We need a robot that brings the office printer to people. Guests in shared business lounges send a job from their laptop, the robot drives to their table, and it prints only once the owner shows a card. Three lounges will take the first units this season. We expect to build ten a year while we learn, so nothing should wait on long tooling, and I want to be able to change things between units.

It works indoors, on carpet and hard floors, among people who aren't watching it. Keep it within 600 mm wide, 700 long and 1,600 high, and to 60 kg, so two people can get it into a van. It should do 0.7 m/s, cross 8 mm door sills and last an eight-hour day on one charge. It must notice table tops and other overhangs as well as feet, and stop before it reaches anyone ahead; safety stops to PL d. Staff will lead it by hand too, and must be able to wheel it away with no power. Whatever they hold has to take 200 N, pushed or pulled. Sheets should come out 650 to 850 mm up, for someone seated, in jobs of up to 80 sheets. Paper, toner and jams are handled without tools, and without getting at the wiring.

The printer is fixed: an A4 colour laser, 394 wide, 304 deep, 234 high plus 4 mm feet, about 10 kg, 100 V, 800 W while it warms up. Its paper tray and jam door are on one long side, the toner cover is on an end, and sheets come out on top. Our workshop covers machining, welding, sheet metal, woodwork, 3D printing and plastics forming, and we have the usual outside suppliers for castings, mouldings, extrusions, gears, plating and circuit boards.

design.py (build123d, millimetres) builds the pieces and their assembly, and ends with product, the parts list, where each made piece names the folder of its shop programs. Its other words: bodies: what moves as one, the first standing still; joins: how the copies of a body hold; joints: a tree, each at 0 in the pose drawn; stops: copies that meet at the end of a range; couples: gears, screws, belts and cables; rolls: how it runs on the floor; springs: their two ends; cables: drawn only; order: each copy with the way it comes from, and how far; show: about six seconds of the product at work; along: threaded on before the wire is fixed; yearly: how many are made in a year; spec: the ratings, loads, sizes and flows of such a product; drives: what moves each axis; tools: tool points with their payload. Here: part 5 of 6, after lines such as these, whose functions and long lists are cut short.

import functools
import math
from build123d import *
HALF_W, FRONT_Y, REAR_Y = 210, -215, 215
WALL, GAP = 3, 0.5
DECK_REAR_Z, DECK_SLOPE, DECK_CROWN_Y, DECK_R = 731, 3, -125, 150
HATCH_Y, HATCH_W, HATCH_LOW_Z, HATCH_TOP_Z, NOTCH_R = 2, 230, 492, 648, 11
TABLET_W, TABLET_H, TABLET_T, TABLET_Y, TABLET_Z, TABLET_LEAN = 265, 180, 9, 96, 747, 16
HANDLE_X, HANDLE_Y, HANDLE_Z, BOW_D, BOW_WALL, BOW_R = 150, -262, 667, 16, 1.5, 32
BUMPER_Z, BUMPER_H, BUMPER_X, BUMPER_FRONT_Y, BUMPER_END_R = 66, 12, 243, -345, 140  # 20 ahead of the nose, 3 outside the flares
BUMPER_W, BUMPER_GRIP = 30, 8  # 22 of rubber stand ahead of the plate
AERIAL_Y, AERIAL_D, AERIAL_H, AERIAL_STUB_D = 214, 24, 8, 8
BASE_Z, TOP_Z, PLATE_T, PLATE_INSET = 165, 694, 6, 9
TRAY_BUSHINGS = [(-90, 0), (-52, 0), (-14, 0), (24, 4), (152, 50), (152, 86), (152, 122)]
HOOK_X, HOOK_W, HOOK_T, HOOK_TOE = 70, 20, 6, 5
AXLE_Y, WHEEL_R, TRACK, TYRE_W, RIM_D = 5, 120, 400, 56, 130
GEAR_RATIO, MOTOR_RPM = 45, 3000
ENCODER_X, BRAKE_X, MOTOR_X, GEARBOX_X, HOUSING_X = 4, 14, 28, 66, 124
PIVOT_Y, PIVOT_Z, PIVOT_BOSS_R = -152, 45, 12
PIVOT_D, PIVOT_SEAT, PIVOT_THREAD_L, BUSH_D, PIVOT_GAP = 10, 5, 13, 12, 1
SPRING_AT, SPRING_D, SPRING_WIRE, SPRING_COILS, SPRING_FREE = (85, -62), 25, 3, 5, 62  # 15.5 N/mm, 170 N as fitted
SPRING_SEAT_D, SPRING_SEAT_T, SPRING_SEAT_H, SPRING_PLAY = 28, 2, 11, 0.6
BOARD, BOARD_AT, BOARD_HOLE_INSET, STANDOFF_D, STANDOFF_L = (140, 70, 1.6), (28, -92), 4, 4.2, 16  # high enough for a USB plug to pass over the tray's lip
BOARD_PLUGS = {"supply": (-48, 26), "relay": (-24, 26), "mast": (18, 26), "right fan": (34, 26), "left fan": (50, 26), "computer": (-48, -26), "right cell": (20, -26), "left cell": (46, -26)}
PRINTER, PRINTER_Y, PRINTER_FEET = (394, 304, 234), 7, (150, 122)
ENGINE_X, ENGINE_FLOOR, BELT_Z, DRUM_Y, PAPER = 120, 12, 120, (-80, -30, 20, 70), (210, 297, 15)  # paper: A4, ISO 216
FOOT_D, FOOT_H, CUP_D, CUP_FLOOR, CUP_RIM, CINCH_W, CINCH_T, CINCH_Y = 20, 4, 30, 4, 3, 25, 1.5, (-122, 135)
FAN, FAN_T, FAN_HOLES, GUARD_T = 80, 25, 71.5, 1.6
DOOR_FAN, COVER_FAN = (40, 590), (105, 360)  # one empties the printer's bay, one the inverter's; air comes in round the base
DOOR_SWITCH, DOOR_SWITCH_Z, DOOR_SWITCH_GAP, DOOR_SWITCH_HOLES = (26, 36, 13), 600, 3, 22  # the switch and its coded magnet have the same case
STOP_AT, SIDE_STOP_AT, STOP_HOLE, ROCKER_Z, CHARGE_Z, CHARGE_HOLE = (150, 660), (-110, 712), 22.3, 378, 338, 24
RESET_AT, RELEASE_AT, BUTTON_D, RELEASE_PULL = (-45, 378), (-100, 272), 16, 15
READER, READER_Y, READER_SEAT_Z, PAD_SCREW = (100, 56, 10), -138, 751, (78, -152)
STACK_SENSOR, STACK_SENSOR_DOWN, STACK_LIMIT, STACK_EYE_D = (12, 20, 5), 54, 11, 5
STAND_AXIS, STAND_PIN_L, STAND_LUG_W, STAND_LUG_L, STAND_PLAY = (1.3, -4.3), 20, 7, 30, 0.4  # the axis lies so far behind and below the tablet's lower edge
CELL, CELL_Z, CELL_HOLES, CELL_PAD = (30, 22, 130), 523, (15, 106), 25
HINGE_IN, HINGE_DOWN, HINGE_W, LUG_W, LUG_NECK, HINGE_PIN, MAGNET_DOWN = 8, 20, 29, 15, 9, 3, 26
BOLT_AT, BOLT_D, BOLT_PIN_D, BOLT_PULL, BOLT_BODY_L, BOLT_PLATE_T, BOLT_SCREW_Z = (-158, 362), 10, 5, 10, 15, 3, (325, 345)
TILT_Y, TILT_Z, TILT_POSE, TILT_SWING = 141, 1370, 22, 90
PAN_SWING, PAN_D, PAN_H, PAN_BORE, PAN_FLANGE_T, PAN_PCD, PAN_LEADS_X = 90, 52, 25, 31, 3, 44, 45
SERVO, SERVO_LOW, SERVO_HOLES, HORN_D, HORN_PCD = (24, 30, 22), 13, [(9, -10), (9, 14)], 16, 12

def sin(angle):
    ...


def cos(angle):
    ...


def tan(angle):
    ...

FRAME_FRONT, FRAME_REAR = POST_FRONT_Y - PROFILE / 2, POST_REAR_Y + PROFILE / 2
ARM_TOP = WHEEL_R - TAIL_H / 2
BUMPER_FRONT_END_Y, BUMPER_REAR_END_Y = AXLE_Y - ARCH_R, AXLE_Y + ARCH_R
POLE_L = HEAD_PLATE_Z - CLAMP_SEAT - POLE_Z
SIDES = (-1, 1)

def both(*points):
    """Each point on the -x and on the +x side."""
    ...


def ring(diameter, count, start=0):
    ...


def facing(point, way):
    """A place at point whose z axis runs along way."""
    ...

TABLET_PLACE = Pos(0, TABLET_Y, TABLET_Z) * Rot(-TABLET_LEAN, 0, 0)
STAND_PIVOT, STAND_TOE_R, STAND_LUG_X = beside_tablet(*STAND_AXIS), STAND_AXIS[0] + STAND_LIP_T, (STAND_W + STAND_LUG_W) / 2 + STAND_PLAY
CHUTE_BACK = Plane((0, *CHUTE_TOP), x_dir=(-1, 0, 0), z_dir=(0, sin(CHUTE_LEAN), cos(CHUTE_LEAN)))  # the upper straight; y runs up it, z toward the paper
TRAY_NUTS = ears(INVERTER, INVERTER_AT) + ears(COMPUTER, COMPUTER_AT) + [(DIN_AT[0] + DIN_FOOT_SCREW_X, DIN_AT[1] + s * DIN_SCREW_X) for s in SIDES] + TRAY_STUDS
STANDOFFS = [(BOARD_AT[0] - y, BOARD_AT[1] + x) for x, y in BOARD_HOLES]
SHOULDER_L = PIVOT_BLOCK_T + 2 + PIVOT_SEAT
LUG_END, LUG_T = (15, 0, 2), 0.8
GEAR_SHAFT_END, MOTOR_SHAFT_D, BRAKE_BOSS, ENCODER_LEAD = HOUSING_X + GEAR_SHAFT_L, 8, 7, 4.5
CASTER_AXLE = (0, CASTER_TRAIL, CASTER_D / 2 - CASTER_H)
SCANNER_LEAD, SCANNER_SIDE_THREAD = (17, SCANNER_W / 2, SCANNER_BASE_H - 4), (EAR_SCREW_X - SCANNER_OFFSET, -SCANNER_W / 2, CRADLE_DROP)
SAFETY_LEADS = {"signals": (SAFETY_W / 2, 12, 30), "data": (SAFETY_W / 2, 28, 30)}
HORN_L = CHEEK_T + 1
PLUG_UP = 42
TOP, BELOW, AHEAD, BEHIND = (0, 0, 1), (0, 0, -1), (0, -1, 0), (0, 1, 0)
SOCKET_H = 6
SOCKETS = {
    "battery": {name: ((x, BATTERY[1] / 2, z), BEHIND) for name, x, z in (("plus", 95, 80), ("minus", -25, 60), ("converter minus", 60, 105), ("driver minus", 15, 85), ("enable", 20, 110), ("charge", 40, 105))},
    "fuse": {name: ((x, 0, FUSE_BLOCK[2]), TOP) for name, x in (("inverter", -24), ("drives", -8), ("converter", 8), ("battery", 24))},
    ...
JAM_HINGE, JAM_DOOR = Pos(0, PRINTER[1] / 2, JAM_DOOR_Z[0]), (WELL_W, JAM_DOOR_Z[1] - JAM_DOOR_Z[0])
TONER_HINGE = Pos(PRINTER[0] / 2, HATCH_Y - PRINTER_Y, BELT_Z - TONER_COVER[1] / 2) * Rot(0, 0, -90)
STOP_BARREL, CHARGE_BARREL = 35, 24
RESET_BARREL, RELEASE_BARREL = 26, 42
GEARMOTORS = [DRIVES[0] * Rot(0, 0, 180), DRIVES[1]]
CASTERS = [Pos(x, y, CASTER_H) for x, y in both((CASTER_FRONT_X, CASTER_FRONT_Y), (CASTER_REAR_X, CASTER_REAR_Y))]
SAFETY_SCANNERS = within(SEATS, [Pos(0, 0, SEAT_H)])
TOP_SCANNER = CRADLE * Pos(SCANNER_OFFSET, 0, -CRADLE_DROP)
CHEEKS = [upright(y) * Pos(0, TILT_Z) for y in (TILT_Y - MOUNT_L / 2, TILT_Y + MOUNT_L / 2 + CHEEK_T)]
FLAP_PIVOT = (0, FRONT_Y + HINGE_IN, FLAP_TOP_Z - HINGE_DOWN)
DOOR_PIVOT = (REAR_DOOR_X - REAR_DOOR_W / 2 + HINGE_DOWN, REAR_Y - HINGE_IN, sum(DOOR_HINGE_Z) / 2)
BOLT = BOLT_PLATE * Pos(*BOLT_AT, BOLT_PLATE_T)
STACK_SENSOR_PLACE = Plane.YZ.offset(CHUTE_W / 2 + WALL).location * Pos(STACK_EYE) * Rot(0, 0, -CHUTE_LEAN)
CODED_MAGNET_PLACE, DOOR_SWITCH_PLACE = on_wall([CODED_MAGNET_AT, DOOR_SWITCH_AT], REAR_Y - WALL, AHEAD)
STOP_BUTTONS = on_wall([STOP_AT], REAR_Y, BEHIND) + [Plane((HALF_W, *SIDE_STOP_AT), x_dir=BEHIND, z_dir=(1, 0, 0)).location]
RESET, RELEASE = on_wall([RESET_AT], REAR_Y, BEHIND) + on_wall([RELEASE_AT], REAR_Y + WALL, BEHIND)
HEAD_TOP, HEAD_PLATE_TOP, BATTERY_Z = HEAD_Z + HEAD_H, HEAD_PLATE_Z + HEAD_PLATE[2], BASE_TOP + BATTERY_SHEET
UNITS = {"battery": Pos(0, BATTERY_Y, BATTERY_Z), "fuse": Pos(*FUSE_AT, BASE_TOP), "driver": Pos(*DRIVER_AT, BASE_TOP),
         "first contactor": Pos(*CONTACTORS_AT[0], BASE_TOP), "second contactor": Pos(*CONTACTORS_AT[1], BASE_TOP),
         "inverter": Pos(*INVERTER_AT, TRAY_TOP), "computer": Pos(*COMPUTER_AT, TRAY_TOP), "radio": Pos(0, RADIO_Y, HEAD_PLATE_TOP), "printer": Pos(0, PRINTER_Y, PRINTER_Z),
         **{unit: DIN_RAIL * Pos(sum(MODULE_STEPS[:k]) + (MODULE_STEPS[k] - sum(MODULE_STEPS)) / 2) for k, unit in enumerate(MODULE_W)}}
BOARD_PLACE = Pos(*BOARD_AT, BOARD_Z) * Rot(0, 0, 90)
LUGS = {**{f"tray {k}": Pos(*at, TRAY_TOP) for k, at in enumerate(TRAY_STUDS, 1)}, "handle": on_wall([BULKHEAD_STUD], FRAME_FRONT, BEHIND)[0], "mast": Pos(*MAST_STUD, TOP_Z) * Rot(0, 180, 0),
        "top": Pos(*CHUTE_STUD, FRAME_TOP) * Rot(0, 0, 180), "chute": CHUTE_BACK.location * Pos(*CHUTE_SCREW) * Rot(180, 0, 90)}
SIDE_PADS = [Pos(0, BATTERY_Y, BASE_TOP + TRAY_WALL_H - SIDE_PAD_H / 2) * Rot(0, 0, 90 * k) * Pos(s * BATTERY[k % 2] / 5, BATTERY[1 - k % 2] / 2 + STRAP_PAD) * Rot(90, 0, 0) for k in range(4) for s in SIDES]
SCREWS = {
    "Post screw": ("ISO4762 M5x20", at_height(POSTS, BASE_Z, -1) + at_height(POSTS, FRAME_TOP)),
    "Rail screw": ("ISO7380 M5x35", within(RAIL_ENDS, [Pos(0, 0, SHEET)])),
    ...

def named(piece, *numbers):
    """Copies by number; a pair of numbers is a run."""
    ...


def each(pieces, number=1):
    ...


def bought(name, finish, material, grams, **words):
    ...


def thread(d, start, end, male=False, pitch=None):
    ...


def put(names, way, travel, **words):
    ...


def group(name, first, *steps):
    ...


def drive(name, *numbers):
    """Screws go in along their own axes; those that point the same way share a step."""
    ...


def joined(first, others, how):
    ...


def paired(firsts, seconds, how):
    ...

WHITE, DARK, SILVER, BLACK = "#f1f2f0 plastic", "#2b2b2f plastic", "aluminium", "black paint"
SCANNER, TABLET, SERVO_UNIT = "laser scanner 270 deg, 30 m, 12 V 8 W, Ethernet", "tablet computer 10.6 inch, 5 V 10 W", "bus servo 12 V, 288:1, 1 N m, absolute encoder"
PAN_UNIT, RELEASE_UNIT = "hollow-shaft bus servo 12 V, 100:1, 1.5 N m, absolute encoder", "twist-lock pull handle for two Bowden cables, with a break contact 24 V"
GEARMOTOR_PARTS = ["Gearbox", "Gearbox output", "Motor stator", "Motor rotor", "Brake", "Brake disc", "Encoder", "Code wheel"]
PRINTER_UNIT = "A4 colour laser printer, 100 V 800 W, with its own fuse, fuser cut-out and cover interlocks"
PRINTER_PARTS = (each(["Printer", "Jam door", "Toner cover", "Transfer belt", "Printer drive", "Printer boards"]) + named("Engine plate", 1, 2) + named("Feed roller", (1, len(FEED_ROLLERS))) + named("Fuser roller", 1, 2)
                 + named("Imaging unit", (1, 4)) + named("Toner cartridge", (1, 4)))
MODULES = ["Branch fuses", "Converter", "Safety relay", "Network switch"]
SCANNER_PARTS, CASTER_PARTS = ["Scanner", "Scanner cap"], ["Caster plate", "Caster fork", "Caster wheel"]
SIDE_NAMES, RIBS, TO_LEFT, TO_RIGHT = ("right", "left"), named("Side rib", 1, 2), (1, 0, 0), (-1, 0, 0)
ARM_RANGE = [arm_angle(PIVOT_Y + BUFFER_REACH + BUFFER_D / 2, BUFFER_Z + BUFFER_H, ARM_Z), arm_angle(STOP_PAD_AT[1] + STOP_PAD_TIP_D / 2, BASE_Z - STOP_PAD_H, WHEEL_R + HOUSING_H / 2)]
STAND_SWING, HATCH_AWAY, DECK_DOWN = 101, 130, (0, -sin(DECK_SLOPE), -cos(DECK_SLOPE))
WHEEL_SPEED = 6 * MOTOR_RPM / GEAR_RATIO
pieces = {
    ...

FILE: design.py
    "Servo horn": bought(SERVO_UNIT, SILVER, "aluminium", 3, threads=[thread(2, (x, y, HORN_L), (x, y, HORN_L - 4)) for x, y in ring(HORN_PCD, 4, 45)]),
    "Printer": bought(PRINTER_UNIT, "light grey plastic", "ABS", 2820),  # 800 W while it warms up, some 280 W while it prints
    "Jam door": bought(PRINTER_UNIT, "light grey plastic", "ABS", 100), "Toner cover": bought(PRINTER_UNIT, "light grey plastic", "ABS", 80),
    "Engine plate": bought(PRINTER_UNIT, "zinc steel", "steel", 490), "Feed roller": bought(PRINTER_UNIT, "black rubber", "steel", 90), "Fuser roller": bought(PRINTER_UNIT, "#b5482a plastic", "steel", 330),
    "Transfer belt": bought(PRINTER_UNIT, "black plastic", "PC", 600), "Imaging unit": bought(PRINTER_UNIT, "#2f8f83 plastic", "ABS", 480), "Toner cartridge": bought(PRINTER_UNIT, "dark grey plastic", "PS", 150),
    "Printer drive": bought(PRINTER_UNIT, "zinc steel", "steel", 1000), "Printer boards": bought(PRINTER_UNIT, "green plastic", "FR4", 1000),
    "Paper": bought("150 sheets of A4 paper", "white plastic", "card", 750, prop=True),
    "Battery": bought("LiFePO4 battery 25.6 V 30 Ah with protection board, thermistor, 100 A fuse and a charge port fused at 15 A", "black plastic", "ABS", 8500),
    "Fuse block": bought("fuse block 32 V with 80 A, 20 A and 10 A fuses", "dark grey plastic", "PA6-GF30", 120),
    "Contactor": bought("contactor 24 V 50 A with mirror contact", "black plastic", "PA6-GF30", 190),
    "Motor driver": bought("two-channel brushless motor driver 24 V, 2 x 15 A, with inrush limiter, safe torque off, a separate logic supply and an inhibit input", SILVER, "aluminium", 320),
    "Inverter": bought("sine inverter 24 V to 100 V, 1500 W, with remote switch input", SILVER, "aluminium", 3600),
    "Computer": bought("fanless computer 12 V 20 W, with digital inputs and outputs", "dark grey paint", "aluminium", 950),
    "Wireless unit": bought("wireless bridge 12 V 3 W with scanner and servo ports, and a separate inlet for the servos' supply", "light grey plastic", "ABS", 80),
    "Mounting rail": bought("mounting rail EN 60715 35x7.5, 166 long", "zinc steel", "steel", 55),
    "Converter": bought("DC converter 24 V to 12 V, 120 W, for rail mounting", "grey paint", "aluminium", 420),
    "Branch fuses": bought("blade fuse holder 32 V, six ways, 1 A to 4 A, for rail mounting", "dark grey plastic", "PA6", 90),
    "Safety relay": bought("configurable safety relay 24 V, PL d, with OSSD, 8.2 kohm edge, reset and feedback inputs, a two-axis speed monitor that feeds its encoders, and two 6 A safety contacts, for rail mounting",
                           "yellow plastic", "PA6", 400),
    "Network switch": bought("five-port Ethernet switch 12 V 2 W, for rail mounting", "#3d6f8f plastic", "PC", 160),
    "Tablet": bought(TABLET, WHITE, "PC", 560), "Tablet screen": bought(TABLET, "#dde3ea plastic", "glass", 90), "Tablet plug": bought("angled USB plug", WHITE, "PVC", 3),
    "Card reader": bought("contactless card reader, USB 5 V", "black plastic", "ABS", 40),
    "Stack sensor": bought("reflective light sensor 5 V, 20x12x5", "black plastic", "ABS", 3),
    "Fan": bought("fan 80x80x25, 12 V 2 W", "black plastic", "PBT-GF30", 80),
    "Fan guard": bought("wire finger guard 80 mm", "chrome", "steel", 15),
    "Door switch": bought("coded reed safety switch 24 V, two channels, 36x26x13; on within 5 mm, off beyond 15 mm", "red plastic", "PBT-GF30", 20),
    "Coded magnet": bought("coded magnet in a plastic case 36x26x13", "red plastic", "PBT-GF30", 20),
    "Interlock screw": {"bought": SCREWS["Interlock screw"][0], "finish": "stainless steel"}, "Interlock nut": {"bought": "ISO10511 M4", "finish": "stainless steel"},  # A2, which is not magnetic
    "Stop button": bought("emergency stop button 22 mm, two break contacts, with nut", "red plastic", "PA6", 45, threads=[thread(22, (0, 0, 0), (0, 0, -14), True, 1)]),
    "Stop button nut": bought("panel nut M22x1", "black plastic", "PA6", 2, threads=[thread(22, (0, 0, 0), (0, 0, 5), pitch=1)]),
    "Reset button": bought("push button 16 mm, one make contact, 24 V", "blue plastic", "PA6", 8, threads=[thread(BUTTON_D, (0, 0, 0), (0, 0, -12), True, 1)]),
    "Release body": bought(RELEASE_UNIT, "zinc steel", "steel", 45, threads=[thread(BUTTON_D, (0, 0, 0), (0, 0, -12), True, 1)]), "Release knob": bought(RELEASE_UNIT, "yellow plastic", "PA6", 12),
    "Panel nut": bought("panel nut M16x1", "zinc steel", "steel", 3, threads=[thread(BUTTON_D, (0, 0, 0), (0, 0, 4), pitch=1)]),
    "Charge socket": bought("three-pole charging socket 29 V 10 A", "black plastic", "PA6", 20, threads=[thread(CHARGE_HOLE, (0, 0, 0), (0, 0, -14), True, 1)]),
    "Charge socket nut": bought("panel nut M24x1", "black plastic", "PA6", 2, threads=[thread(CHARGE_HOLE, (0, 0, 0), (0, 0, 5), pitch=1)]),
}

bodies = {"frame": ["Base plate-1"]}
bodies["swing arm"] = (["Swing arm-1"] + named("Axle bearing outer", (1, 4)) + named("Dowel", (1, 6)) + named("Housing screw", (1, 12)) + named("Gearbox screw", (1, 8))
                       + [copy for k in (1, 2) for copy in each(["Axle housing", "Circlip", "Gearbox", "Motor stator", "Brake", "Encoder", "Arm lug", "Shoulder screw", "Spring seat", "Spring screw", "Drive spring"], k)])
joints = [{"name": "suspension", "type": "hinge", "on": "frame", "moves": "swing arm", "at": (0, PIVOT_Y, PIVOT_Z), "axis": (1, 0, 0), "range": ARM_RANGE, "holds_by": "load"}]  # the floor sets it
springs = [{"copy": f"Drive spring-{k}", "from": ["swing arm", (x, y, ARM_TOP + SPRING_SEAT_T)], "to": ["frame", (x, y, BASE_Z - SPRING_SEAT_T)]} for k, (x, y) in enumerate(both(SPRING_AT), 1)]
couples, drives, joins, order = [], [], [], []
for k, (s, side) in enumerate(zip(SIDES, SIDE_NAMES), 1):
    axle = {"type": "hinge", "on": "swing arm", "at": (s * TRACK / 2, AXLE_Y, WHEEL_R), "axis": (1, 0, 0)}
    bodies[f"{side} wheel"] = (each(["Axle", "Hub key", "Wheel hub", "Hub cap", "Axle screw", "Rim", "Tyre", "Gearbox output"], k) + named("Axle bearing inner", (2 * k - 1, 2 * k))
                               + named("Axle spacer", (2 * k - 1, 2 * k)) + named("Wheel screw", (6 * k - 5, 6 * k)))
    bodies[f"{side} rotor"] = each(["Motor rotor", "Brake disc", "Code wheel"], k)
    joints += [{"name": f"{side} wheel", "moves": f"{side} wheel", **axle}, {"name": f"{side} rotor", "moves": f"{side} rotor", **axle, "at": (s * (MOTOR_X + GEARBOX_X) / 2, AXLE_Y, WHEEL_R)}]
    couples += [{"follows": f"{side} rotor", "drive": f"{side} wheel", "ratio": GEAR_RATIO, "between": each(["Motor rotor", "Gearbox output"], k), "unit": True}]
    drives += [{"joint": f"{side} wheel", "by": each(["Motor stator", "Motor rotor"], k), "rated": 5, "peak": 12, "speed": WHEEL_SPEED, "brake": True}]
    joins += joined(f"Axle-{k}", named("Axle bearing inner", (2 * k - 1, 2 * k)), "press")
    joins += [[f"Axle-{k}", f"Axle screw-{k}", "glue"]] + joined(f"Wheel hub-{k}", named("Wheel screw", (6 * k - 5, 6 * k)), "glue")  # thread locker
    joins += joined(f"Axle housing-{k}", named("Dowel", k, k + 2), "press") + [[f"Arm lug-{k}", f"Dowel-{k + 4}", "press"]]
CASTER_NAMES = [f"{end} {side} caster" for end in ("front", "rear") for side in SIDE_NAMES]
for k, (name, at) in enumerate(zip(CASTER_NAMES, CASTERS), 1):
    bodies[f"{name} fork"], bodies[f"{name} wheel"] = [f"Caster fork-{k}"], [f"Caster wheel-{k}"]
    joints += [{"name": f"{name} swivel", "type": "hinge", "on": "frame", "moves": f"{name} fork", "at": at.position - Vector(0, 0, 11), "axis": TOP},
               {"name": f"{name} wheel", "type": "hinge", "on": f"{name} fork", "moves": f"{name} wheel", "at": at.position + Vector(CASTER_AXLE), "axis": (1, 0, 0)}]
bodies["turret"] = (each(["Pan output", "Pedestal", "Tilt base", "Bearing cheek", "Servo cheek", "Tilt bearing outer", "Tilt servo"]) + named("Stop pin", 1, 2)
                    + [copy for k in range(1, 5) for copy in each(["Pedestal screw", "Mount screw", "Cheek screw", "Servo screw"], k)])
bodies["cradle"] = each(["Cradle", "Tilt pin", "Tilt bearing inner", "Servo horn", "Ear screw", "Ear spacer", *SCANNER_PARTS]) + named("Scanner screw", (1, 4)) + named("Horn screw", (1, 4))
bodies["flap"] = each(["Front flap", "Flap hasp", "Flap stiffener"]) + named("Hinge knuckle", 1, 2) + named("Hinge screw", 1, 2) + named("Hinge nut", 1, 2) + named("Hinge washer", (1, 4)) + named("Magnet", 3, 4)
bodies["door"] = (each(["Rear door", "Fan", "Fan guard", "Coded magnet"]) + named("Hinge knuckle", 3, 4) + named("Hinge screw", 3, 4) + named("Hinge nut", 3, 4) + named("Hinge washer", 5, 6) + named("Magnet", 11, 12)
                  + named("Fan screw", (1, 4)) + named("Fan nut", (1, 4)) + named("Interlock screw", 1, 2) + named("Interlock nut", 1, 2))
bodies["hatch"], bodies["jam door"], bodies["knob"] = ["Toner hatch-1"] + named("Magnet", (13, 16)), ["Jam door-1"], ["Release knob-1"]
bodies["toner cover"], bodies["bolt"] = ["Toner cover-1"], ["Bolt pin-1"]
bodies["stand"] = each(["Tablet stand", "Tablet", "Tablet screen", "Tablet plug"]) + named("Stand pin", 1, 2) + named("Magnet", 19, 20)
joints += [
    # Panned 90 to the left, the scanner nods ahead across the whole path; panned to the right, astern.
    {"name": "scanner pan", "type": "hinge", "on": "frame", "moves": "turret", "at": (0, TILT_Y, HEAD_PLATE_TOP + PAN_H / 2), "axis": TOP, "range": [-PAN_SWING, PAN_SWING]},
    {"name": "scanner tilt", "type": "hinge", "on": "turret", "moves": "cradle", "at": (0, TILT_Y, TILT_Z), "axis": (0, 1, 0), "range": [TILT_POSE - TILT_SWING, TILT_POSE]},
    # Magnets keep the doors shut, and wave washers keep them open. The flap is bolted as well; its bolt lies behind the left cover, which is screwed on.
    {"name": "flap bolt", "type": "slide", "on": "frame", "moves": "bolt", "at": BOLT.position, "axis": TO_LEFT, "range": [0, BOLT_PULL], "holds_by": ["Bolt pin-1", "Bolt body-1"]},
    {"name": "front flap", "type": "hinge", "on": "frame", "moves": "flap", "at": FLAP_PIVOT, "axis": (-1, 0, 0), "range": [0, 90], "after": {"flap bolt": BOLT_PULL}, "holds_by": ["Hinge washer-1", "Hinge lug-1"]},
    {"name": "rear door", "type": "hinge", "on": "frame", "moves": "door", "at": DOOR_PIVOT, "axis": TOP, "range": [0, 90], "holds_by": ["Hinge washer-5", "Hinge lug-3"]},
    {"name": "jam door", "type": "hinge", "on": "frame", "moves": "jam door", "at": (UNITS["printer"] * JAM_HINGE).position, "axis": (-1, 0, 0), "range": [0, 90], "after": {"rear door": 90},
     "holds_by": ["Jam door-1", "Printer-1"]},
    {"name": "toner hatch", "type": "slide", "on": "frame", "moves": "hatch", "at": (HALF_W, HATCH_Y, (HATCH_LOW_Z + HATCH_TOP_Z) / 2), "axis": (1, 0, 0), "range": [0, HATCH_AWAY], "loose": True},
    {"name": "toner cover", "type": "hinge", "on": "frame", "moves": "toner cover", "at": (UNITS["printer"] * TONER_HINGE).position, "axis": (0, 1, 0), "range": [0, 90], "after": {"toner hatch": HATCH_AWAY},
     "holds_by": ["Toner cover-1", "Printer-1"]},
    # The stand's weight and two magnets keep it shut; open, the tablet lies on the slot's lip.
    {"name": "tablet stand", "type": "hinge", "on": "frame", "moves": "stand", "at": (0, *STAND_PIVOT), "axis": (1, 0, 0), "range": [0, STAND_SWING], "holds_by": "hand"},
    {"name": "brake release", "type": "slide", "on": "frame", "moves": "knob", "at": RELEASE.position, "axis": BEHIND, "range": [0, RELEASE_PULL], "holds_by": ["Release knob-1", "Release body-1"]},
]
drives += [{"joint": "scanner pan", "by": ["Pan servo-1", "Pan output-1"], "rated": 0.5, "peak": 1.5, "speed": 180},
           {"joint": "scanner tilt", "by": ["Tilt servo-1", "Servo horn-1"], "rated": 0.2, "peak": 1, "speed": 90}]

# ABS is bonded with solvent cement, magnets and bumper strips with epoxy; the tablet, reader, aerial, ducts and pads sit on tape.
# Every screw in the running gear and the frame gets thread locker; only those on the wheels are listed
joins += [
    *joined("Front cover-1", ["Plinth-1", *named("Cover block", 1, 2), *named("Nose block", 1, 2)], "glue"), *joined("Plinth-1", named("Seam strip", 1, 2), "glue"),
    *joined("Right side cover-1", ["Right skirt-1", *named("Cover block", (3, 6))], "glue"),
    *joined("Left side cover-1", ["Left skirt-1", *named("Cover clip", (1, 4)), *named("Door keeper", (3, 6))], "glue"),
    *joined("Top plate-1", named("Cover clip", 1, 2), "snap"), *joined("Base plate-1", named("Cover clip", (3, 6)) + named("Nose block", 1, 2), "snap"),
    *paired(named("Post", 3, 4), named("Wiring duct", 1, 2), "glue"), *joined("Base plate-1", named("Stop pad", 1, 2), "glue"),
    *joined("Rear cover-1", ["Rear skirt-1", *named("Rear boss", (1, 4)), *named("Hinge lug", 3, 4), *named("Door keeper", 1, 2)], "glue"),
    *joined("Rear skirt-1", named("Cover clip", 5, 6), "glue"),
    *joined("Front panel-1", named("Panel boss", (1, 3)) + named("Hinge lug", 1, 2), "glue"),
    *joined("Front flap-1", named("Hinge knuckle", 1, 2) + each(["Flap hasp", "Flap stiffener"]), "glue"), *joined("Rear door-1", named("Hinge knuckle", 3, 4), "glue"),
    *joined("Deck-1", [copy for k in (1, 2) for copy in each(["Deck hook", "Deck post", "Chute block", "Chute cheek", "Stand lug", "Side rib"], k)] + named("Magnet", 17, 18), "glue"),
    *joined("Slot lip-1", named("Chute cheek", 1, 2), "glue"), ["Chute cheek-2", "Stack sensor-1", "glue"],
    *joined("Tablet stand-1", named("Stand pin", 1, 2) + named("Magnet", 19, 20), "glue"),  # epoxy
    *paired(named("Deck post", 1, 2), named("Deck insert", 1, 2), "press"),  # the inserts are pressed in hot
    *paired(named("Hinge lug", 1, 2) + named("Hinge knuckle", 1, 2) + named("Door keeper", (1, 6)), named("Magnet", (1, 10)), "glue"),
    *joined("Rear door-1", named("Magnet", 11, 12), "glue"), *joined("Toner hatch-1", named("Magnet", (13, 16)), "glue"),
    *paired(named("Battery strap", 1, 2), named("Strap pad", 1, 2), "glue"), *joined("Battery tray-1", named("Side pad", (1, 8)), "glue"), *joined("Battery tray-1", named("Strap stud", (1, 4)), "press"),
    *paired(named("Pivot block", 1, 2), named("Pivot bush", 1, 2), "press"),
    *joined("Caster beam-1", named("Caster nut", (1, 8)) + named("Beam nut", (1, 4)), "press"),
    *[join for k in (1, 2) for join in joined(f"Caster bracket-{k}", named("Caster nut", (4 * k + 5, 4 * k + 8)) + named("Beam nut", (4 * k + 1, 4 * k + 4)), "press")],
    *joined("Electronics tray-1", named("Tray nut", (1, len(TRAY_NUTS))) + named("Standoff", (1, len(STANDOFFS))), "press"), *joined("Module bracket-1", named("Bracket nut", 1, 2), "press"),
    *joined("Electronics tray-1", named("Tray bushing", (1, len(TRAY_BUSHINGS))), "snap"), *joined("Base plate-1", named("Base bushing", (1, 3)) + named("Bumper bushing", 1, 2), "snap"), ["Top plate-1", "Base bushing-4", "snap"],
    *joined("Mast clamp-1", named("Small bushing", 1, 2), "press"), *joined("Head plate-1", named("Small bushing", (3, 5)), "press"),
    *joined("Mounting rail-1", each(MODULES), "snap"),
    *joined("Bearing cheek-1", named("Stop pin", 1, 2), "press"), *joined("Tilt pin-1", ["Cradle-1", "Tilt bearing inner-1"], "press"),
    ["Bearing cheek-1", "Tilt bearing outer-1", "glue"],  # medium-strength retaining compound, which sets with the cheek's screws tight and no end load on the bearing
    *[[clamp, pole, "clamp"] for clamp in named("Mast clamp", 1, 2) for pole in named("Mast pole", 1, 2)],
    ["Front bumper plate-1", "Front bumper-1", "glue"], ["Rear bumper plate-1", "Rear bumper-1", "glue"], ["Tablet stand-1", "Tablet-1", "glue"], ["Pad-1", "Card reader-1", "glue"],
    ["Tablet-1", "Tablet plug-1", "press"],  # the socket's contact springs hold the plug
    ["Rear cover-1", "Main switch-1", "snap"], ["Head lid-1", "Aerial-1", "glue"], ["Deck-1", "Grommet-1", "snap"], ["Printer-1", "Paper-1", "rests"],
    *joined("Printer-1", named("Cinch strap", 1, 2), "tie"),  # each loop takes in the shelf and its rails too
]

# With a key: the left cover's four screws lay open the fuses, the relay's terminals and the flap's bolt. The right cover is screwed from inside.
# The battery: deck (two screws, through the rear door), handle bow, front cover and front scanner come off, then its tray slides out over the bumper. With the left cover off, the printer slides out.
order += [{"put": ["Base plate-1"]}, *put(named("Base bushing", (1, 3)) + named("Bumper bushing", 1, 2) + named("Tray keeper", 1, 2), TOP, 12), *drive("Keeper screw"),
          *put(named("Stop pad", 1, 2) + named("Spring seat", 3, 4), BELOW, 10), *drive("Spring screw", 3, 4)]
for k, (s, side) in enumerate(zip(SIDES, SIDE_NAMES), 1):
    out, inward, rings = (s, 0, 0), (-s, 0, 0), ["Axle bearing inner", "Axle bearing outer"]
    order += group(f"{side} axle", f"Axle-{k}", put(each(rings, 2 * k - 1), out, 75), put(f"Axle spacer-{2 * k - 1}", out, 65), put(each(rings, 2 * k), out, 50))
    order += group(f"{side} pivot", f"Pivot block-{k}", put(f"Pivot bush-{k}", inward, 25), put(f"Buffer-{k}", TOP, 15))
    order += group(f"{side} lug", f"Arm lug-{k}", put(f"Dowel-{k + 4}", TOP, 12))
    order += group(f"{side} drive", f"Axle housing-{k}", put(named("Dowel", k, k + 2), BELOW, 12), put(f"@{side} axle", inward, 105), put(f"Circlip-{k}", inward, 45), put(each(GEARMOTOR_PARTS, k), inward, 40),
                   drive("Gearbox screw", (4 * k - 3, 4 * k)), put(f"Axle spacer-{2 * k}", out, 40), put(f"Hub key-{k}", TOP, 10), put(f"Wheel hub-{k}", out, 30), put(f"Hub cap-{k}", out, 10), drive("Axle screw", k))
    order += group(f"{side} caster", f"Caster bracket-{k}", put(named("Caster nut", (4 * k + 5, 4 * k + 8)), TOP, 10), put(named("Beam nut", (4 * k + 1, 4 * k + 4)), BELOW, 10),
                   put(each(CASTER_PARTS, k + 2), BELOW, 20), drive("Caster screw", (4 * k + 5, 4 * k + 8)))
order += [
    *group("front casters", "Caster beam-1", put(named("Caster nut", (1, 8)), TOP, 10), put(named("Beam nut", (1, 4)), BELOW, 10), *[put(each(CASTER_PARTS, k), BELOW, 20) for k in (1, 2)], drive("Caster screw", (1, 8))),
    *put("@front casters", BELOW, 30), *put("@right caster", BELOW, 30), *put("@left caster", BELOW, 30), *drive("Beam screw"),
    *group("drives", "Swing arm-1", put("@right drive", TOP, 30), put("@left drive", TOP, 30), put("@right lug", BELOW, 15), put("@left lug", BELOW, 15), drive("Housing screw"),
           put("@right pivot", TO_RIGHT, 30), put("Shoulder screw-1", TO_RIGHT, SHOULDER_L + PIVOT_THREAD_L + 2), put("@left pivot", TO_LEFT, 30), put("Shoulder screw-2", TO_LEFT, SHOULDER_L + PIVOT_THREAD_L + 2),
           put(named("Spring seat", 1, 2), TOP, 10), drive("Spring screw", 1, 2), put(named("Drive spring", 1, 2), TOP, 20)),
    *put("@drives", BELOW, 30), *drive("Base screw"),
    *put(named("Bumper hanger", (1, 8)), BELOW, 20), *drive("Hanger screw"),
    *[step for k, s in enumerate(SIDES, 1) for step in put(each(["Rim", "Tyre"], k), (s, 0, 0), 65)], *drive("Wheel screw"),
    *[step for k in (1, 2) for step in group(f"scanner {k}", f"Scanner seat-{k}", put(f"Safety scanner-{k}", TOP, 20), drive("Safety scanner screw", (4 * k - 3, 4 * k)))], *put("@scanner 2", TOP, 20), *drive("Seat screw", (5, 8)),
    *put(each(["Motor driver", "Fuse block"]) + named("Contactor", 1, 2), TOP, 20), *drive("Box screw", (1, 10)),
    *put(named("Post", (1, 4)), TOP, 20), *drive("Post screw", (1, 4)), *put(named("Slot nut", 9, 10, 13, 14, 17), TOP, 380), *put("Slot nut-18", TOP, 360), *put(named("Slot nut", 11, 12, 15, 16), TOP, 70),
    *[step for k in range(1, 5) for step in group(f"rail {k}", f"Side rail-{k}", put(f"Slot nut-{2 * k - 1}", AHEAD, 100), put(f"Slot nut-{2 * k}", BEHIND, 100))],
    *put("@rail 1", TO_RIGHT, 30), *put("@rail 2", TO_LEFT, 30), *put(named("Rail saddle", 1, 2), AHEAD, 30), *put(named("Rail saddle", 3, 4), BEHIND, 30), *drive("Rail screw", (1, 4)),
    *group("rail bracket", "Module bracket-1", put(named("Bracket nut", 1, 2), TO_RIGHT, 10), put("Mounting rail-1", TO_LEFT, 10), drive("Module screw")),
    *group("electronics", "Electronics tray-1", put(named("Tray nut", (1, len(TRAY_NUTS))) + named("Standoff", (1, len(STANDOFFS))), BELOW, 15), put(named("Tray bushing", (1, len(TRAY_BUSHINGS))), TOP, 10),
           put(each(["Inverter", "Computer", "Interface board"]) + named("Earth lug", (1, 3)), TOP, 20), drive("Box screw", (11, 18)), drive("Earth screw", (1, 3)), drive("Board screw"),
           put("@rail bracket", TOP, 20), drive("Bracket screw"), put(each(MODULES), TO_LEFT, 15)),
    *put("@electronics", TOP, 420), *put(named("Shelf washer", 1, 2), TO_RIGHT, 10), *put(named("Shelf washer", 3, 4), TO_LEFT, 10), *drive("Shelf screw", (1, 4)),
    *group("bolt", "Bolt plate-1", put(each(["Bolt body", "Bolt pin"]), TO_LEFT, 25), put("Bolt nut-1", TO_RIGHT, 20)), *put("@bolt", TOP, 350), *drive("Bolt plate screw"),
    *put("@rail 3", TO_RIGHT, 30), *put("@rail 4", TO_LEFT, 30), *put("Cross rail-1", BEHIND, 30),
    *put(named("Rail saddle", 5, 6), AHEAD, 30), *put(named("Rail saddle", 7, 8), BEHIND, 30), *put("Rail saddle-9", TO_RIGHT, 30), *put("Rail saddle-10", TO_LEFT, 30), *drive("Rail screw", (5, 10)),
    *group("shelf", "Printer shelf-1", put(named("Foot cup", (1, 4)), TOP, 10), drive("Cup screw"), put(named("Cup nut", (1, 4)), BELOW, 10)),
    *put("@shelf", TOP, 280), *put(named("Shelf washer", 5, 6), TO_RIGHT, 10), *put(named("Shelf washer", 7, 8), TO_LEFT, 10), *drive("Shelf screw", (5, 8)),
    *put("Wiring duct-1", AHEAD, 10), *put("Wiring duct-2", TO_RIGHT, 10),
    *group("flap", "Front flap-1", put("Flap stiffener-1", BEHIND, 15), put(named("Hinge knuckle", 1, 2) + ["Flap hasp-1"], BEHIND, 15), put(named("Magnet", 3, 4), BEHIND, 15)),
    *group("panel", "Front panel-1", put(named("Panel boss", (1, 3)) + named("Hinge lug", 1, 2), BEHIND, 15), put(named("Magnet", 1, 2), AHEAD, 15), put("@flap", AHEAD, 70), put(named("Hinge washer", (1, 4)), BEHIND, 15),
           drive("Hinge screw", 1, 2), put(named("Hinge nut", 1, 2), TO_LEFT, 8)),
    *group("handle sensors", "Bulkhead-1", put(named("Load cell", 1, 2) + ["Earth lug-4"], BEHIND, 20), drive("Cell screw"), drive("Earth screw", 4), put(each(["Right socket", "Left socket"]), BELOW, 140), drive("Socket screw"),
           put("@panel", AHEAD, 75), drive("Panel screw"), drive("Boss screw", 1, 2)),
    *put("@handle sensors", AHEAD, 180, aside={"Bolt pin-1": (BOLT_PULL, 0, 0)}), *drive("Bulkhead screw"), *put(named("Handle elbow", 1, 2), AHEAD, 75), *drive("Cross screw", 5, 6),
    *group("top", "Top plate-1", put("Mast clamp-1", BELOW, 20), drive("Mast screw"), put(named("Small bushing", 1, 2) + ["Earth lug-5"], BELOW, 12), put(["Base bushing-4", "Earth lug-6"], TOP, 12), drive("Earth screw", 5, 6)),
    *put("@top", TOP, 50), *drive("Post screw", (5, 8)),
    *group("printer", PRINTER_PARTS, put("Paper-1", BEHIND, PAPER[1] + 10)),
    {"put": ["@printer"], "path": [(0, 0, CUP_RIM + 1), (40, 0, 0), (0, 5, 0), (PRINTER[0], 0, 0)]}, {"put": named("Cinch strap", 1, 2), "in_place": "tied"},
    *group("right side", "Right side cover-1", put("Right skirt-1", TO_RIGHT, 20), put(named("Cover block", (3, 6)), TO_LEFT, 20)),
    *put("@right side", TO_RIGHT, 70), *put(named("Block washer", 3, 4), TOP, 10), *put(named("Block washer", 5, 6), BELOW, 10), *drive("Block screw", (3, 6)),
    *group("front bumper", "Front bumper plate-1", put("Front bumper-1", AHEAD, 230)), *group("rear bumper", "Rear bumper plate-1", put("Rear bumper-1", BEHIND, 145)),
    *put("@front bumper", BELOW, 20), {"put": ["@rear bumper"], "path": [(0, 10, 0), (0, 0, -BUMPER_Z - BUMPER_H)]}, *drive("Bumper screw"),
    *[step for k in (1, 2) for step in group(f"strap {k}", f"Battery strap-{k}", put(f"Strap pad-{k}", BELOW, 140))],
    *group("battery", "Battery tray-1", put(named("Strap stud", (1, 4)), BELOW, 15), *[put(f"Side pad-{k}", tuple(Plane(at).z_dir), 10) for k, at in enumerate(SIDE_PADS, 1)], put("Battery-1", TOP, 40),
           put("@strap 1", TOP, 145), put("@strap 2", TOP, 145), put(named("Strap nut", (1, 4)), TOP, 15)),
    *put("@battery", AHEAD, 340), *drive("Tray screw"), *put("@scanner 1", TOP, 20), *drive("Seat screw", (1, 4)),
    *group("front", "Front cover-1", put("Plinth-1", BEHIND, 160), put(named("Seam strip", 1, 2), BELOW, 35), put(named("Cover block", 1, 2) + named("Nose block", 1, 2), BEHIND, 40)),
    *put("@front", AHEAD, 190), *put(named("Block washer", 1, 2), TOP, 10), *drive("Block screw", 1, 2),
    *group("handle", "Handle bow-1", put(named("Handle fitting", 1, 2), BELOW, 30), drive("Cross screw", 2, 4)),
    *put("@handle", TOP, 45), *drive("Cross screw", 1, 3),
    *group("servo", "Servo cheek-1", put(each(["Tilt servo", "Servo horn"]), BEHIND, 10), drive("Servo screw")),
    *group("tilt pin", "Tilt pin-1", put(each(["Tilt bearing inner", "Tilt bearing outer"]), AHEAD, 10)),
    *group("cradle", "Cradle-1", put("@tilt pin", AHEAD, 10)),
    *group("idler", "Bearing cheek-1", put(named("Stop pin", 1, 2), BEHIND, 10)),
    *group("tilt unit", "Pedestal-1", put("Tilt base-1", TOP, 10), drive("Mount screw"), put("@servo", BEHIND, 20), drive("Cheek screw", 3, 4), put("@cradle", AHEAD, 90), drive("Horn screw"),
           put(each(SCANNER_PARTS), (-sin(TILT_POSE), 0, cos(TILT_POSE)), 45), drive("Scanner screw"), put("Ear spacer-1", (-sin(TILT_POSE), 0, cos(TILT_POSE)), 20), drive("Ear screw"),
           put("@idler", AHEAD, 15), drive("Cheek screw", 1, 2)),
    *group("mast", "Head plate-1", put("Mast clamp-2", BELOW, 20), drive("Head screw", (1, 4)), put(["Wireless unit-1", *named("Small bushing", (3, 5))], TOP, 20), drive("Box screw", 19, 20),
           put(each(["Pan servo", "Pan output"]), TOP, 20), drive("Pan screw"), put("Head lid-1", TOP, 50), drive("Boss screw", (3, 6)),
           put("Aerial-1", TOP, 10), put("@tilt unit", TOP, 90), put(named("Pedestal screw", (1, 4)), BELOW, 40), put(named("Mast pole", 1, 2), BELOW, 45), drive("Clamp screw", 3, 4), put("Head tray-1", BELOW, POLE_L + 50), drive("Head screw", (5, 8))),
    *put("@mast", TOP, 95), *drive("Clamp screw", 1, 2),
    *group("pad", "Pad-1", put("Card reader-1", BELOW, 25)),
    *[step for k in (1, 2) for step in group(f"post {k}", f"Deck post-{k}", put(f"Deck insert-{k}", BELOW, 10))],
    *group("stand", "Tablet stand-1", put(named("Magnet", 19, 20), DECK_DOWN, 10), put(each(["Tablet", "Tablet screen"]), (0, sin(TABLET_LEAN), cos(TABLET_LEAN)), 125), put("Tablet plug-1", TO_LEFT, 10)),
    *group("deck", "Deck-1", put("@post 1", BELOW, 20), put("@post 2", BELOW, 20), put(named("Deck hook", 1, 2) + named("Chute block", 1, 2) + named("Stand lug", 1, 2), BELOW, 20), put(named("Magnet", 17, 18), DECK_DOWN, 10),
           put("Slot lip-1", tuple(-CHUTE_BACK.y_dir), 25), put("Paper chute-1", tuple(-CHUTE_BACK.y_dir), 25), put("Earth lug-7", tuple(-CHUTE_BACK.z_dir), 5), drive("Chute screw"),
           [{"put": named("Chute cheek", 1, 2), "path": [(0, 20, -20 * tan(DECK_SLOPE)), (0, 0, -120)]}], put("Stack sensor-1", TO_LEFT, 8), put(RIBS, BELOW, 20), put("Grommet-1", TOP, 8),
           put("@pad", TOP, 25), drive("Pad screw"), put("@stand", TOP, 20), put("Stand pin-1", TO_RIGHT, STAND_PIN_L + 2), put("Stand pin-2", TO_LEFT, STAND_PIN_L + 2)),
    {"put": ["@deck"], "path": [(0, -HOOK_TOE - 1.5, 0), (0, 0, 100), (0, -450, 0)]}, *drive("Deck screw"),
    *group("hatch", "Toner hatch-1", put(named("Magnet", (13, 16)), TO_RIGHT, 10)),
    *group("left side", "Left side cover-1", put("Left skirt-1", TO_LEFT, 20), put(named("Cover clip", (1, 4)) + named("Door keeper", (3, 6)), TO_RIGHT, 20), put(named("Magnet", (7, 10)), TO_LEFT, 15),
           put("Stop button-2", TO_LEFT, 40), put("Stop button nut-2", TO_RIGHT, 40)),
    *group("door", "Rear door-1", put(named("Hinge knuckle", 3, 4) + named("Magnet", 11, 12) + ["Fan-1"], AHEAD, 15), put("Fan guard-1", AHEAD, 10), drive("Fan screw", (1, 4)), put(named("Fan nut", (1, 4)), AHEAD, 10),
           put("Coded magnet-1", AHEAD, 10), drive("Interlock screw", 1, 2), put(named("Interlock nut", 1, 2), AHEAD, 12)),
    *group("rear", "Rear cover-1", put("Rear skirt-1", BEHIND, 30), put(named("Rear boss", (1, 4)) + named("Hinge lug", 3, 4) + named("Cover clip", 5, 6) + named("Door keeper", 1, 2) + ["Fan-2"], AHEAD, 20),
           put("Fan guard-2", AHEAD, 10), drive("Fan screw", (5, 8)), put(named("Fan nut", (5, 8)), AHEAD, 10),
           put("Door switch-1", AHEAD, 10), drive("Interlock screw", 3, 4), put(named("Interlock nut", 3, 4), AHEAD, 12),
           put(named("Magnet", 5, 6), BEHIND, 15), put("@door", BEHIND, 45), put(named("Hinge washer", 5, 6), AHEAD, 15), drive("Hinge screw", 3, 4), put(named("Hinge nut", 3, 4), BELOW, 8),
           put(each(["Stop button", "Charge socket", "Main switch", "Reset button"]), BEHIND, 40), put(each(["Release body", "Release knob"]), BEHIND, 50),
           put(each(["Stop button nut", "Charge socket nut"]) + named("Panel nut", 1, 2), AHEAD, 45)),
    *put("@rear", BEHIND, 60), *put(named("Rear washer", (1, 4)), BEHIND, 10), *drive("Rear screw"),
    *put("@left side", TO_LEFT, 70), *drive("Cover screw"), *put("@hatch", TO_LEFT, 15),
]

# ================================================================ Cables
def port(place, point, way):
    """Where a lead leaves its unit, and which way."""
    at = place * facing(point, way)
    return at.position, Plane(at).z_dir


PORTS = {f"{unit} {name}": port(UNITS[unit], Vector(point) + Vector(way) * SOCKET_H, way) for unit in SOCKETS for name, (point, way) in SOCKETS[unit].items()}
PORTS.update({f"board {name}": port(BOARD_PLACE, (*at, BOARD[2]), TOP) for name, at in BOARD_PLUGS.items()})
for s, side, motor in zip(SIDES, SIDE_NAMES, GEARMOTORS):
    PORTS.update({f"{side} {name}": port(motor, (reach, beside, station), (1, 0, 0)) for name, reach, beside, station in (
        ("motor", 33, 0, (MOTOR_X + GEARBOX_X) / 2), ("brake", 31, -s * BRAKE_BOSS, (BRAKE_X + MOTOR_X) / 2), ("release", 31, s * BRAKE_BOSS, (BRAKE_X + MOTOR_X) / 2),
        ("encoder", 24, s * ENCODER_LEAD, BRAKE_X - 4.5), ("safety encoder", 24, -s * ENCODER_LEAD, BRAKE_X - 4.5))})
    PORTS[f"{side} pull"] = port(RELEASE, (3.5 * s, 2, -RELEASE_BARREL), BELOW)
    PORTS[f"{side} cell"] = port(Pos(s * HANDLE_X, FRAME_FRONT, CELL_Z), (-s * CELL[0] / 2, CELL[1] / 2, CELL[2] - CELL_PAD), (-s, 0, 0))
PORTS.update({f"{name} earth": port(at, LUG_END, (1, 0, 0)) for name, at in LUGS.items()})

PORTS.update({f"{end} scanner {name}": port(at, Vector(point) + (2, 0, 0), (1, 0, 0)) for end, at in zip(("front", "rear"), SAFETY_SCANNERS) for name, point in SAFETY_LEADS.items()})
PORTS.update({
    "front bumper": port(Location(), (BUMPER_X - BUMPER_W, BUMPER_FRONT_END_Y - 4, BUMPER_Z + 3.5), (-1, 0, 0)),
    "rear bumper": port(Location(), (BUMPER_X - BUMPER_W, BUMPER_REAR_END_Y + 4, BUMPER_Z + 3.5), (-1, 0, 0)),
    "stop button": port(STOP_BUTTONS[0], (0, 11, 5 - STOP_BARREL), BEHIND),
    "stop link": port(STOP_BUTTONS[0], (-11, 0, 5 - STOP_BARREL), (-1, 0, 0)),
    "side stop": port(STOP_BUTTONS[1], (11, 0, 5 - STOP_BARREL), (1, 0, 0)),
    "door switch": port(DOOR_SWITCH_PLACE, (10, -DOOR_SWITCH[1] / 2, 9), AHEAD),
    "reset": port(RESET, (0, 0, -RESET_BARREL), BELOW),
    "release switch": port(RELEASE, (0, -4.5, -RELEASE_BARREL), BELOW),
    "main switch": port(Location(), (0, REAR_Y - 17, ROCKER_Z), AHEAD),
    "charge socket": port(Location(), (0, REAR_Y - CHARGE_BARREL + 5, CHARGE_Z - CHARGE_HOLE / 2), BELOW),
    "charge inhibit": port(Location(), (-CHARGE_HOLE / 2, REAR_Y - CHARGE_BARREL + 5, CHARGE_Z), (-1, 0, 0)),
    "right fan": port(Pos(DOOR_FAN[0], REAR_Y, DOOR_FAN[1]), (-FAN / 2, -HINGE_IN, FAN / 2 - 14), (-1, 0, 0)),
    "left fan": port(Pos(COVER_FAN[0], REAR_Y - WALL, COVER_FAN[1]), (-FAN / 2, 6 - FAN_T, FAN / 2 - 14), (-1, 0, 0)),
    "reader": port(Pos(0, READER_Y, READER_SEAT_Z), (-30, -15, -READER[2]), BELOW),
    "stack sensor": port(STACK_SENSOR_PLACE, (0, 0, STACK_SENSOR[2]), TOP),
    "tablet": port(TABLET_PLACE, (TABLET_W / 2 + 5, 14, PLUG_UP), BEHIND),
    "pan": port(Pos(0, TILT_Y, HEAD_PLATE_TOP), (-PAN_D / 2 - 2, 0, PAN_H / 2), (-1, 0, 0)),
    "aerial": port(Pos(0, AERIAL_Y, HEAD_TOP), (0, 0, -2 * WALL), BELOW),
    "top scanner": port(TOP_SCANNER, Vector(SCANNER_LEAD) + (0, 2, 0), BEHIND),
    "servo": port(CHEEKS[1], (SERVO[0] / 2, 2, -15), (1, 0, 0)),
})
BEND = 3.5  # bend radius over diameter


def cable(d, colour, start, *corners_and_end):
    """Runs straight between corners; start and end are (port, length of the straight lead out of it). After a body's name, it moves with that body."""
    *course, end = corners_and_end
    (a, a_way), (b, b_way) = PORTS[start[0]], PORTS[end[0]]
    points, body = [("frame", a), ("frame", a + a_way * start[1])], "frame"
    for step in course:
        if isinstance(step, str):
            body = step
        else:
            points.append((body, Vector(step)))
    points += [(body, b + b_way * end[1]), (body, b)]
    through = [("frame", a, a_way)]
    for (_, before), (on, corner), (_, after) in zip(points, points[1:], points[2:]):
        u, v = (corner - before).normalized(), (after - corner).normalized()
        half = u.get_angle(v) / 2
        reach = BEND * d * tan(half)
        if half > 0.5:
            through += [(on, corner - u * reach, u), *[(on, corner + (v - u).normalized() * reach * tan(half / 2), (u + v).normalized())] * (half > 25), (on, corner + v * reach, v)]
    through = [step for step, following in zip(through, through[1:] + [(body, b)]) if (following[1] - step[1]).length > 0.5] + [(body, b, -b_way)]
    return {"d": d, "finish": f"{colour} rubber", "through": [[on, tuple(point), tuple(way)] for on, point, way in through]}


def bowden(side, *course):
    """A 5 mm casing from the release handle to one brake, through each (point, way), in bends of about ten diameters. It is not tied, and flexes as the swing arm moves."""
    (a, a_way), (b, b_way) = PORTS[f"{side} pull"], PORTS[f"{side} release"]
    through = [("frame", a, a_way), *[("frame", point, Vector(way).normalized()) for point, way in course], ("swing arm", b, -b_way)]
    return {"d": 5, "finish": "black rubber", "through": [[on, tuple(point), tuple(way)] for on, point, way in through]}


# Battery rail, 25.6 V from the 30 Ah pack, which the main switch enables and the charge socket charges at 10 A; the charger's third pin inhibits the motor driver:
#   15 A fuse in the pack, 1.5 mm2: charge socket.
#   80 A fuse, 16 mm2: inverter, 36 A while the printer warms up. The computer switches it on for each job, through a contact of the safety relay.
#   20 A fuse, 4 mm2: two contactors in series, then the motor driver's power stage, 2 x 10 A peak. The driver has a cable to each wheel's motor (phases and Hall sensors) and to its encoder's second output.
#   10 A fuse, 2.5 mm2: converter, 4 A, and from its terminals by 1.5 mm2 two branch fuses: safety relay 3 A, 0.5 mm2; the driver's logic 1 A, 0.34 mm2, which keeps the odometry alive through every stop.
#   The relay's 1.8 A feed both contactor coils, both brakes (0.3 A each), both safety scanners (0.25 A each) and both safety encoders; its leads have 0.34 mm2.
# Mains rail, 100 V 8 A from the inverter: the printer, by a three-core cord. Earth wires, each on screws of its own, join the inverter to the tray,
#   the tray to the handle's bulkhead and to the mast's top plate, and that to the paper chute.
# 12 V rail, 10 A from the converter, by 1.5 mm2 to the branch fuses: computer with its USB loads 4 A, 0.75 mm2; network switch 1 A, 0.34 mm2; interface board 3 A, 0.5 mm2; servos 3 A, 0.5 mm2.
#   The board's plugs differ wherever their pins do: JST VH for its supply, XH for the mast, PH for the relay's contact, Molex KK for the fans; the computer's has three pins and the cells' four.
#   The board switches both fans, reads both load cells and the safety relay, and feeds the wireless unit and the upper scanner up the right pole; the head's data comes down the left pole.
#   The servos' supply is their own: it passes the safety relay's other contact, and goes up the right pole too.
#   In the head, the wireless unit has a cable to each servo (with its encoder), to the upper scanner and to the aerial. Those through the pedestal have plugs under 10 across.
# 5 V rail, 3 A from the computer: tablet, card reader and stack sensor; their plugs pass the grommet and bushings. Printer, driver and board have a data cable each to the computer.
#   The stack sensor holds the job back once 11 mm of paper lie in the chute.
# Stop circuit, 24 V, two channels. Into the safety relay go both stop buttons in series, both bumper strips, both safety scanners' outputs, each wheel's safety encoder by a lead of its own,
#   the release handle's contact, the door switch, the contactors' mirror contacts and the reset button. It takes the driver's torque off, drops both contactors and cuts the brake coils itself.
#   The open rear door stands out beyond the bumper and above the scan plane, so the relay holds the wheels braked until it is shut.
#   A stop button cuts the pan and tilt servos and the inverter as well. After that, or the release handle, only the reset button starts it again.
#   Anything in a protective field stops the robot. From 0.84 m/s it runs 92 mm in 0.11 s of delay and 140 mm on its brakes, so the front field reaches 400 beyond the bumper; astern it is held to 0.1 m/s, with a field of 200.
#   Only while it is led by the handle, or docks at a desk, are the fields short; the relay then allows 0.1 m/s, which stops in 13 of the edge's 15 mm of overtravel, and only away from a pressed bumper.
#   The flanks lie outside both fields, so the relay holds the wheels within 0.11 m/s of each other: in a turn, no corner swings out faster than 0.1 m/s.
#   The release handle lifts both brakes by Bowden cables and locks out, so that the robot is wheeled by hand with no power at all.
# A day: 8 h at 66 W, with the head and the safety scanners asleep while parked, 100 Wh of printing and 30 Wh of driving take 660 of the pack's 768 Wh.
# Cables are tied to the frame every 150 mm and unplug at each cover; they keep clear of the fuses and of the battery's way out. Those in the poles are crimped after threading. Ties and plugs are not drawn
cables = [
    cable(8, "red", ("battery plus", 88), ("fuse battery", 21)),
    cable(8, "black", ("battery minus", 32), ("inverter minus", 32)),
    cable(4, "black", ("battery driver minus", 7), ("driver minus", 9)),
    cable(3.5, "black", ("battery converter minus", 14), (74, -10, 286), (199, -10, 286), (199, -83, 346), ("converter minus", 4)),
    cable(8, "red", ("fuse inverter", 95), (-5, 0, 304), (-69, 0, 371), ("inverter plus", 30)),
    cable(4, "red", ("fuse drives", 100), ("first contactor in", 62)),
    cable(3.5, "red", ("fuse converter", 24), (201, 64, 290), (201, -77, 350), ("converter plus", 6)),
    cable(4, "red", ("first contactor out", 16), ("second contactor in", 16)),
    cable(4, "red", ("second contactor out", 16), (-116, 82, 263), ("driver plus", 8)),
    cable(3.5, "grey", ("main switch", 17), ("battery enable", 205)),
    cable(5.5, "black", ("charge socket", 22), (0, 35, 304), ("battery charge", 9)),
    cable(2.5, "grey", ("charge inhibit", 21), (-33, 119, 216), ("driver inhibit", 11)),
    cable(6, "black", ("inverter mains", 204), ("printer mains", 23)),
    cable(2.5, "green", ("inverter earth", 6), (-134, 14, 334), ("tray 1 earth", 11)),
    cable(2.5, "green", ("tray 2 earth", 11), (-134, 5, 318), (-162, 41, 335), (-162, 169, 435), (-174, 167, 463), (-174, 167, 595), (-174, 172, 614), ("mast earth", 8)),
    cable(2.5, "green", ("tray 3 earth", 124), ("handle earth", 19)),
    cable(2.5, "green", ("chute earth", 12), (-122, 50, 694), (-140, 50, 702), ("top earth", 25)),  # slack to lift the deck
    cable(6, "orange", ("driver right motor", 23), (-50, 114, 228), (-47, 108, 183), "swing arm", ("right motor", 70)),
    cable(6, "orange", ("driver left motor", 23), (47, 109, 228), (47, 108, 200), "swing arm", ("left motor", 70)),
    cable(3.5, "grey", ("driver right encoder", 14), (-5, 103, 219), "swing arm", (-5, 103, 124.5), ("right encoder", 30)),
    cable(3.5, "grey", ("driver left encoder", 14), (5, 103, 219), "swing arm", (5, 103, 124.5), ("left encoder", 30)),
    cable(3.5, "yellow", ("relay right encoder", 14), (178, 20, 323), (162, 75, 323), (-5, 113, 207), "swing arm", (-5, 113, 115.5), ("right safety encoder", 30)),
    cable(3.5, "yellow", ("relay left encoder", 8), (195, 31, 314), (195, 46, 291), (42, 46, 242), (5, 113, 182), "swing arm", (5, 113, 115.5), ("left safety encoder", 30)),
    cable(3.5, "yellow", ("relay right brake", 10), (193, 21, 345), (75, 94, 255), (-35, 114, 183), "swing arm", (-35, 114, 113), ("right brake", 24)),
    cable(3.5, "yellow", ("relay left brake", 14), (178, 26, 338), (35, 114, 217), "swing arm", (35, 114, 113), ("left brake", 24)),
    bowden("right", ((-70, 122, 250), (2, -1, -2)), ((-39, 109, 168), (1, -3, -5))),
    bowden("left", ((-33, 112, 268), (8, 0, -1)), ((41, 110, 168), (0, -3, -5))),
    cable(3.5, "grey", ("driver bus", 58), (-82, -4, 318), ("computer driver", 6)),
    cable(5.5, "red", ("converter through", 21), ("branch 24 V", 21)),
    cable(5.5, "black", ("converter out", 21), ("branch 12 V", 21)),
    cable(4, "red", ("branch relay", 16), (180, -30, 348), ("relay power", 16)),
    cable(3.5, "red", ("branch driver", 31), (195, -45.5, 291), ("driver logic", 10)),
    cable(5, "black", ("branch computer", 19), (183, 29, 369), (-25, 29, 369), ("computer power", 12)),
    cable(3.5, "black", ("branch switch", 14), ("switch power", 14)),
    cable(4, "black", ("branch board", 16), (180, -69, 409), ("board supply", 105)),
    cable(3.5, "black", ("branch servos", 14), ("relay servo in", 14)),
    cable(3.5, "black", ("relay servo out", 15), (179, 14, 397), (115, 14, 439), (-151, 156, 439), (-167, 167, 439), (-185, 167, 469), (-185, 167, 596), (-150, 167, 638), (-112, 167, 638), (-87, 192, 638), (-43, 192, 638), (-43, 192, 1276), ("radio servo power", 41)),
    cable(4, "yellow", ("relay stop", 36), (200, 117, 383), (152, 189, 441), (152, 189, 590), ("stop button", 30)),
    cable(4, "yellow", ("stop link", 16), (123, 185, 712), ("side stop", 261)),
    cable(4, "yellow", ("relay door", 106), (144, 196, 455), ("door switch", 110)),
    cable(3.5, "yellow", ("relay front bumper", 11), (198, -71, 304), (160, -202, 217), (160, -202, 125), ("front bumper", 30)),
    cable(3.5, "yellow", ("relay rear bumper", 34), (198, 70, 299), (150, 70, 243), (150, 70, 120), ("rear bumper", 53)),
    cable(4.5, "yellow", ("relay driver", 11), (196, 10, 315), (196, 41, 291), ("driver safety", 29)),
    cable(4, "yellow", ("relay first contactor", 32), (196, -19, 287), (-82, -19, 287), ("first contactor coil", 10)),
    cable(4, "yellow", ("relay second contactor", 8), (197, -15, 356), (197, -15, 289), (-34, -15, 289), ("second contactor coil", 13)),
    cable(4.5, "yellow", ("relay front scanner", 31), (195, -82, 383), (195, -218, 249), ("front scanner signals", 121)),
    cable(4.5, "yellow", ("relay rear scanner", 39), (203, 71, 294), (82, 129, 210), (-60, 129, 210), ("rear scanner signals", 18)),
    cable(3.5, "yellow", ("relay release", 14), (178, 10, 376), (141, 90, 308), ("release switch", 11)),
    cable(3.5, "yellow", ("relay reset", 18), (182, 6, 408), (-45, 175, 408), ("reset", 14)),
    cable(3.5, "grey", ("relay board", 14), (178, -44, 412), (73, -116, 412), ("board relay", 9)),
    cable(2.5, "grey", ("computer inverter", 73), (175, 33, 408), ("relay inverter in", 11)),
    cable(2.5, "grey", ("relay inverter out", 11), (175, 29, 375), (-51, 29, 375), ("inverter remote", 12)),
    cable(4.5, "blue", ("computer network", 18), (83, -22, 418), (182, -106, 418), ("switch computer", 18)),
    cable(3.5, "grey", ("computer printer", 14), (-98, -178, 462), ("printer data", 9)),
    cable(3.5, "grey", ("computer reader", 17), ("reader", 253)),
    cable(2.5, "grey", ("computer stack", 12), (-118, -148, 496), (129, -148, 698), ("stack sensor", 11)),
    cable(3, "white", ("computer tablet", 12), (-40, -176, 362), (-40, -95, 428), (157, 201, 428), (157, 201, 616), (132, 173, 667), (132, 173, 716), (130, 135, 716), (130, 135, 750), (92, 150, 760), (92, 178, 790), (137, 178, 775), "stand", ("tablet", 30)),  # a loop behind the tablet lets it tip
    cable(3.5, "grey", ("computer board", 14), (0, -178, 341), ("board computer", 19)),
    cable(4.5, "blue", ("switch front scanner", 36), (200, -203, 250), ("front scanner data", 132)),
    cable(4.5, "blue", ("switch rear scanner", 36), (200, -31, 286), (-60, 131, 231), ("rear scanner data", 18)),
    cable(4.5, "blue", ("switch mast", 34), (198, 128, 398), (164, 161, 424), (164, 190, 470), (164, 190, 622), (149, 195, 638), (42, 195, 638), (42, 195, 1270), (27, 192, 1285), (27, 162, 1308), ("radio data", 20)),
    cable(4, "black", ("board mast", 48), (-150, 178, 423), (-185, 178, 472), (-185, 178, 596), (-150, 178, 638), (-118, 178, 638), (-98, 198, 638), (-43, 198, 638), (-43, 198, 1279), (-19, 194, 1303), ("radio power", 15)),
    cable(3.5, "grey", ("board right cell", 12), (-118, -184, 458), ("right cell", 17)),
    cable(3.5, "grey", ("board left cell", 10), (54, -127, 413), (114, -184, 440), ("left cell", 21)),
    cable(2.5, "black", ("board left fan", 10), (43, 34, 390), (43, 173, 390), ("left fan", 6)),
    cable(2.5, "black", ("board right fan", 17), (-25, 34, 399), (-126, 170, 399), (-126, 170, 474), (-126, 207, 474), "door", ("right fan", 126)),  # twists along the hinge line
    cable(2.5, "black", ("radio servo", 15), (42, 138, 1303), (42, 138, 1236), (-2, 138, 1236), "turret", (-2, 138, 1339), (-2, 192, 1339), (28, 196, 1352), ("servo", 16)),
    cable(3, "black", ("radio scanner", 22), (47, 143, 1310), (47, 143, 1230), (2, 142, 1230), "turret", (2, 142, 1339), (2, 185, 1339), (36, 189, 1344), (44, 215, 1385), "cradle", ("top scanner", 24)),  # twists in the pedestal, and loops to the cradle
    cable(2.5, "black", ("radio pan", 9), (-46, 113, 1297), ("pan", 18)),
    cable(2.5, "grey", ("radio aerial", 30), (-18, 110, 1318), (-18, 197, 1318), ("aerial", 10)),
]
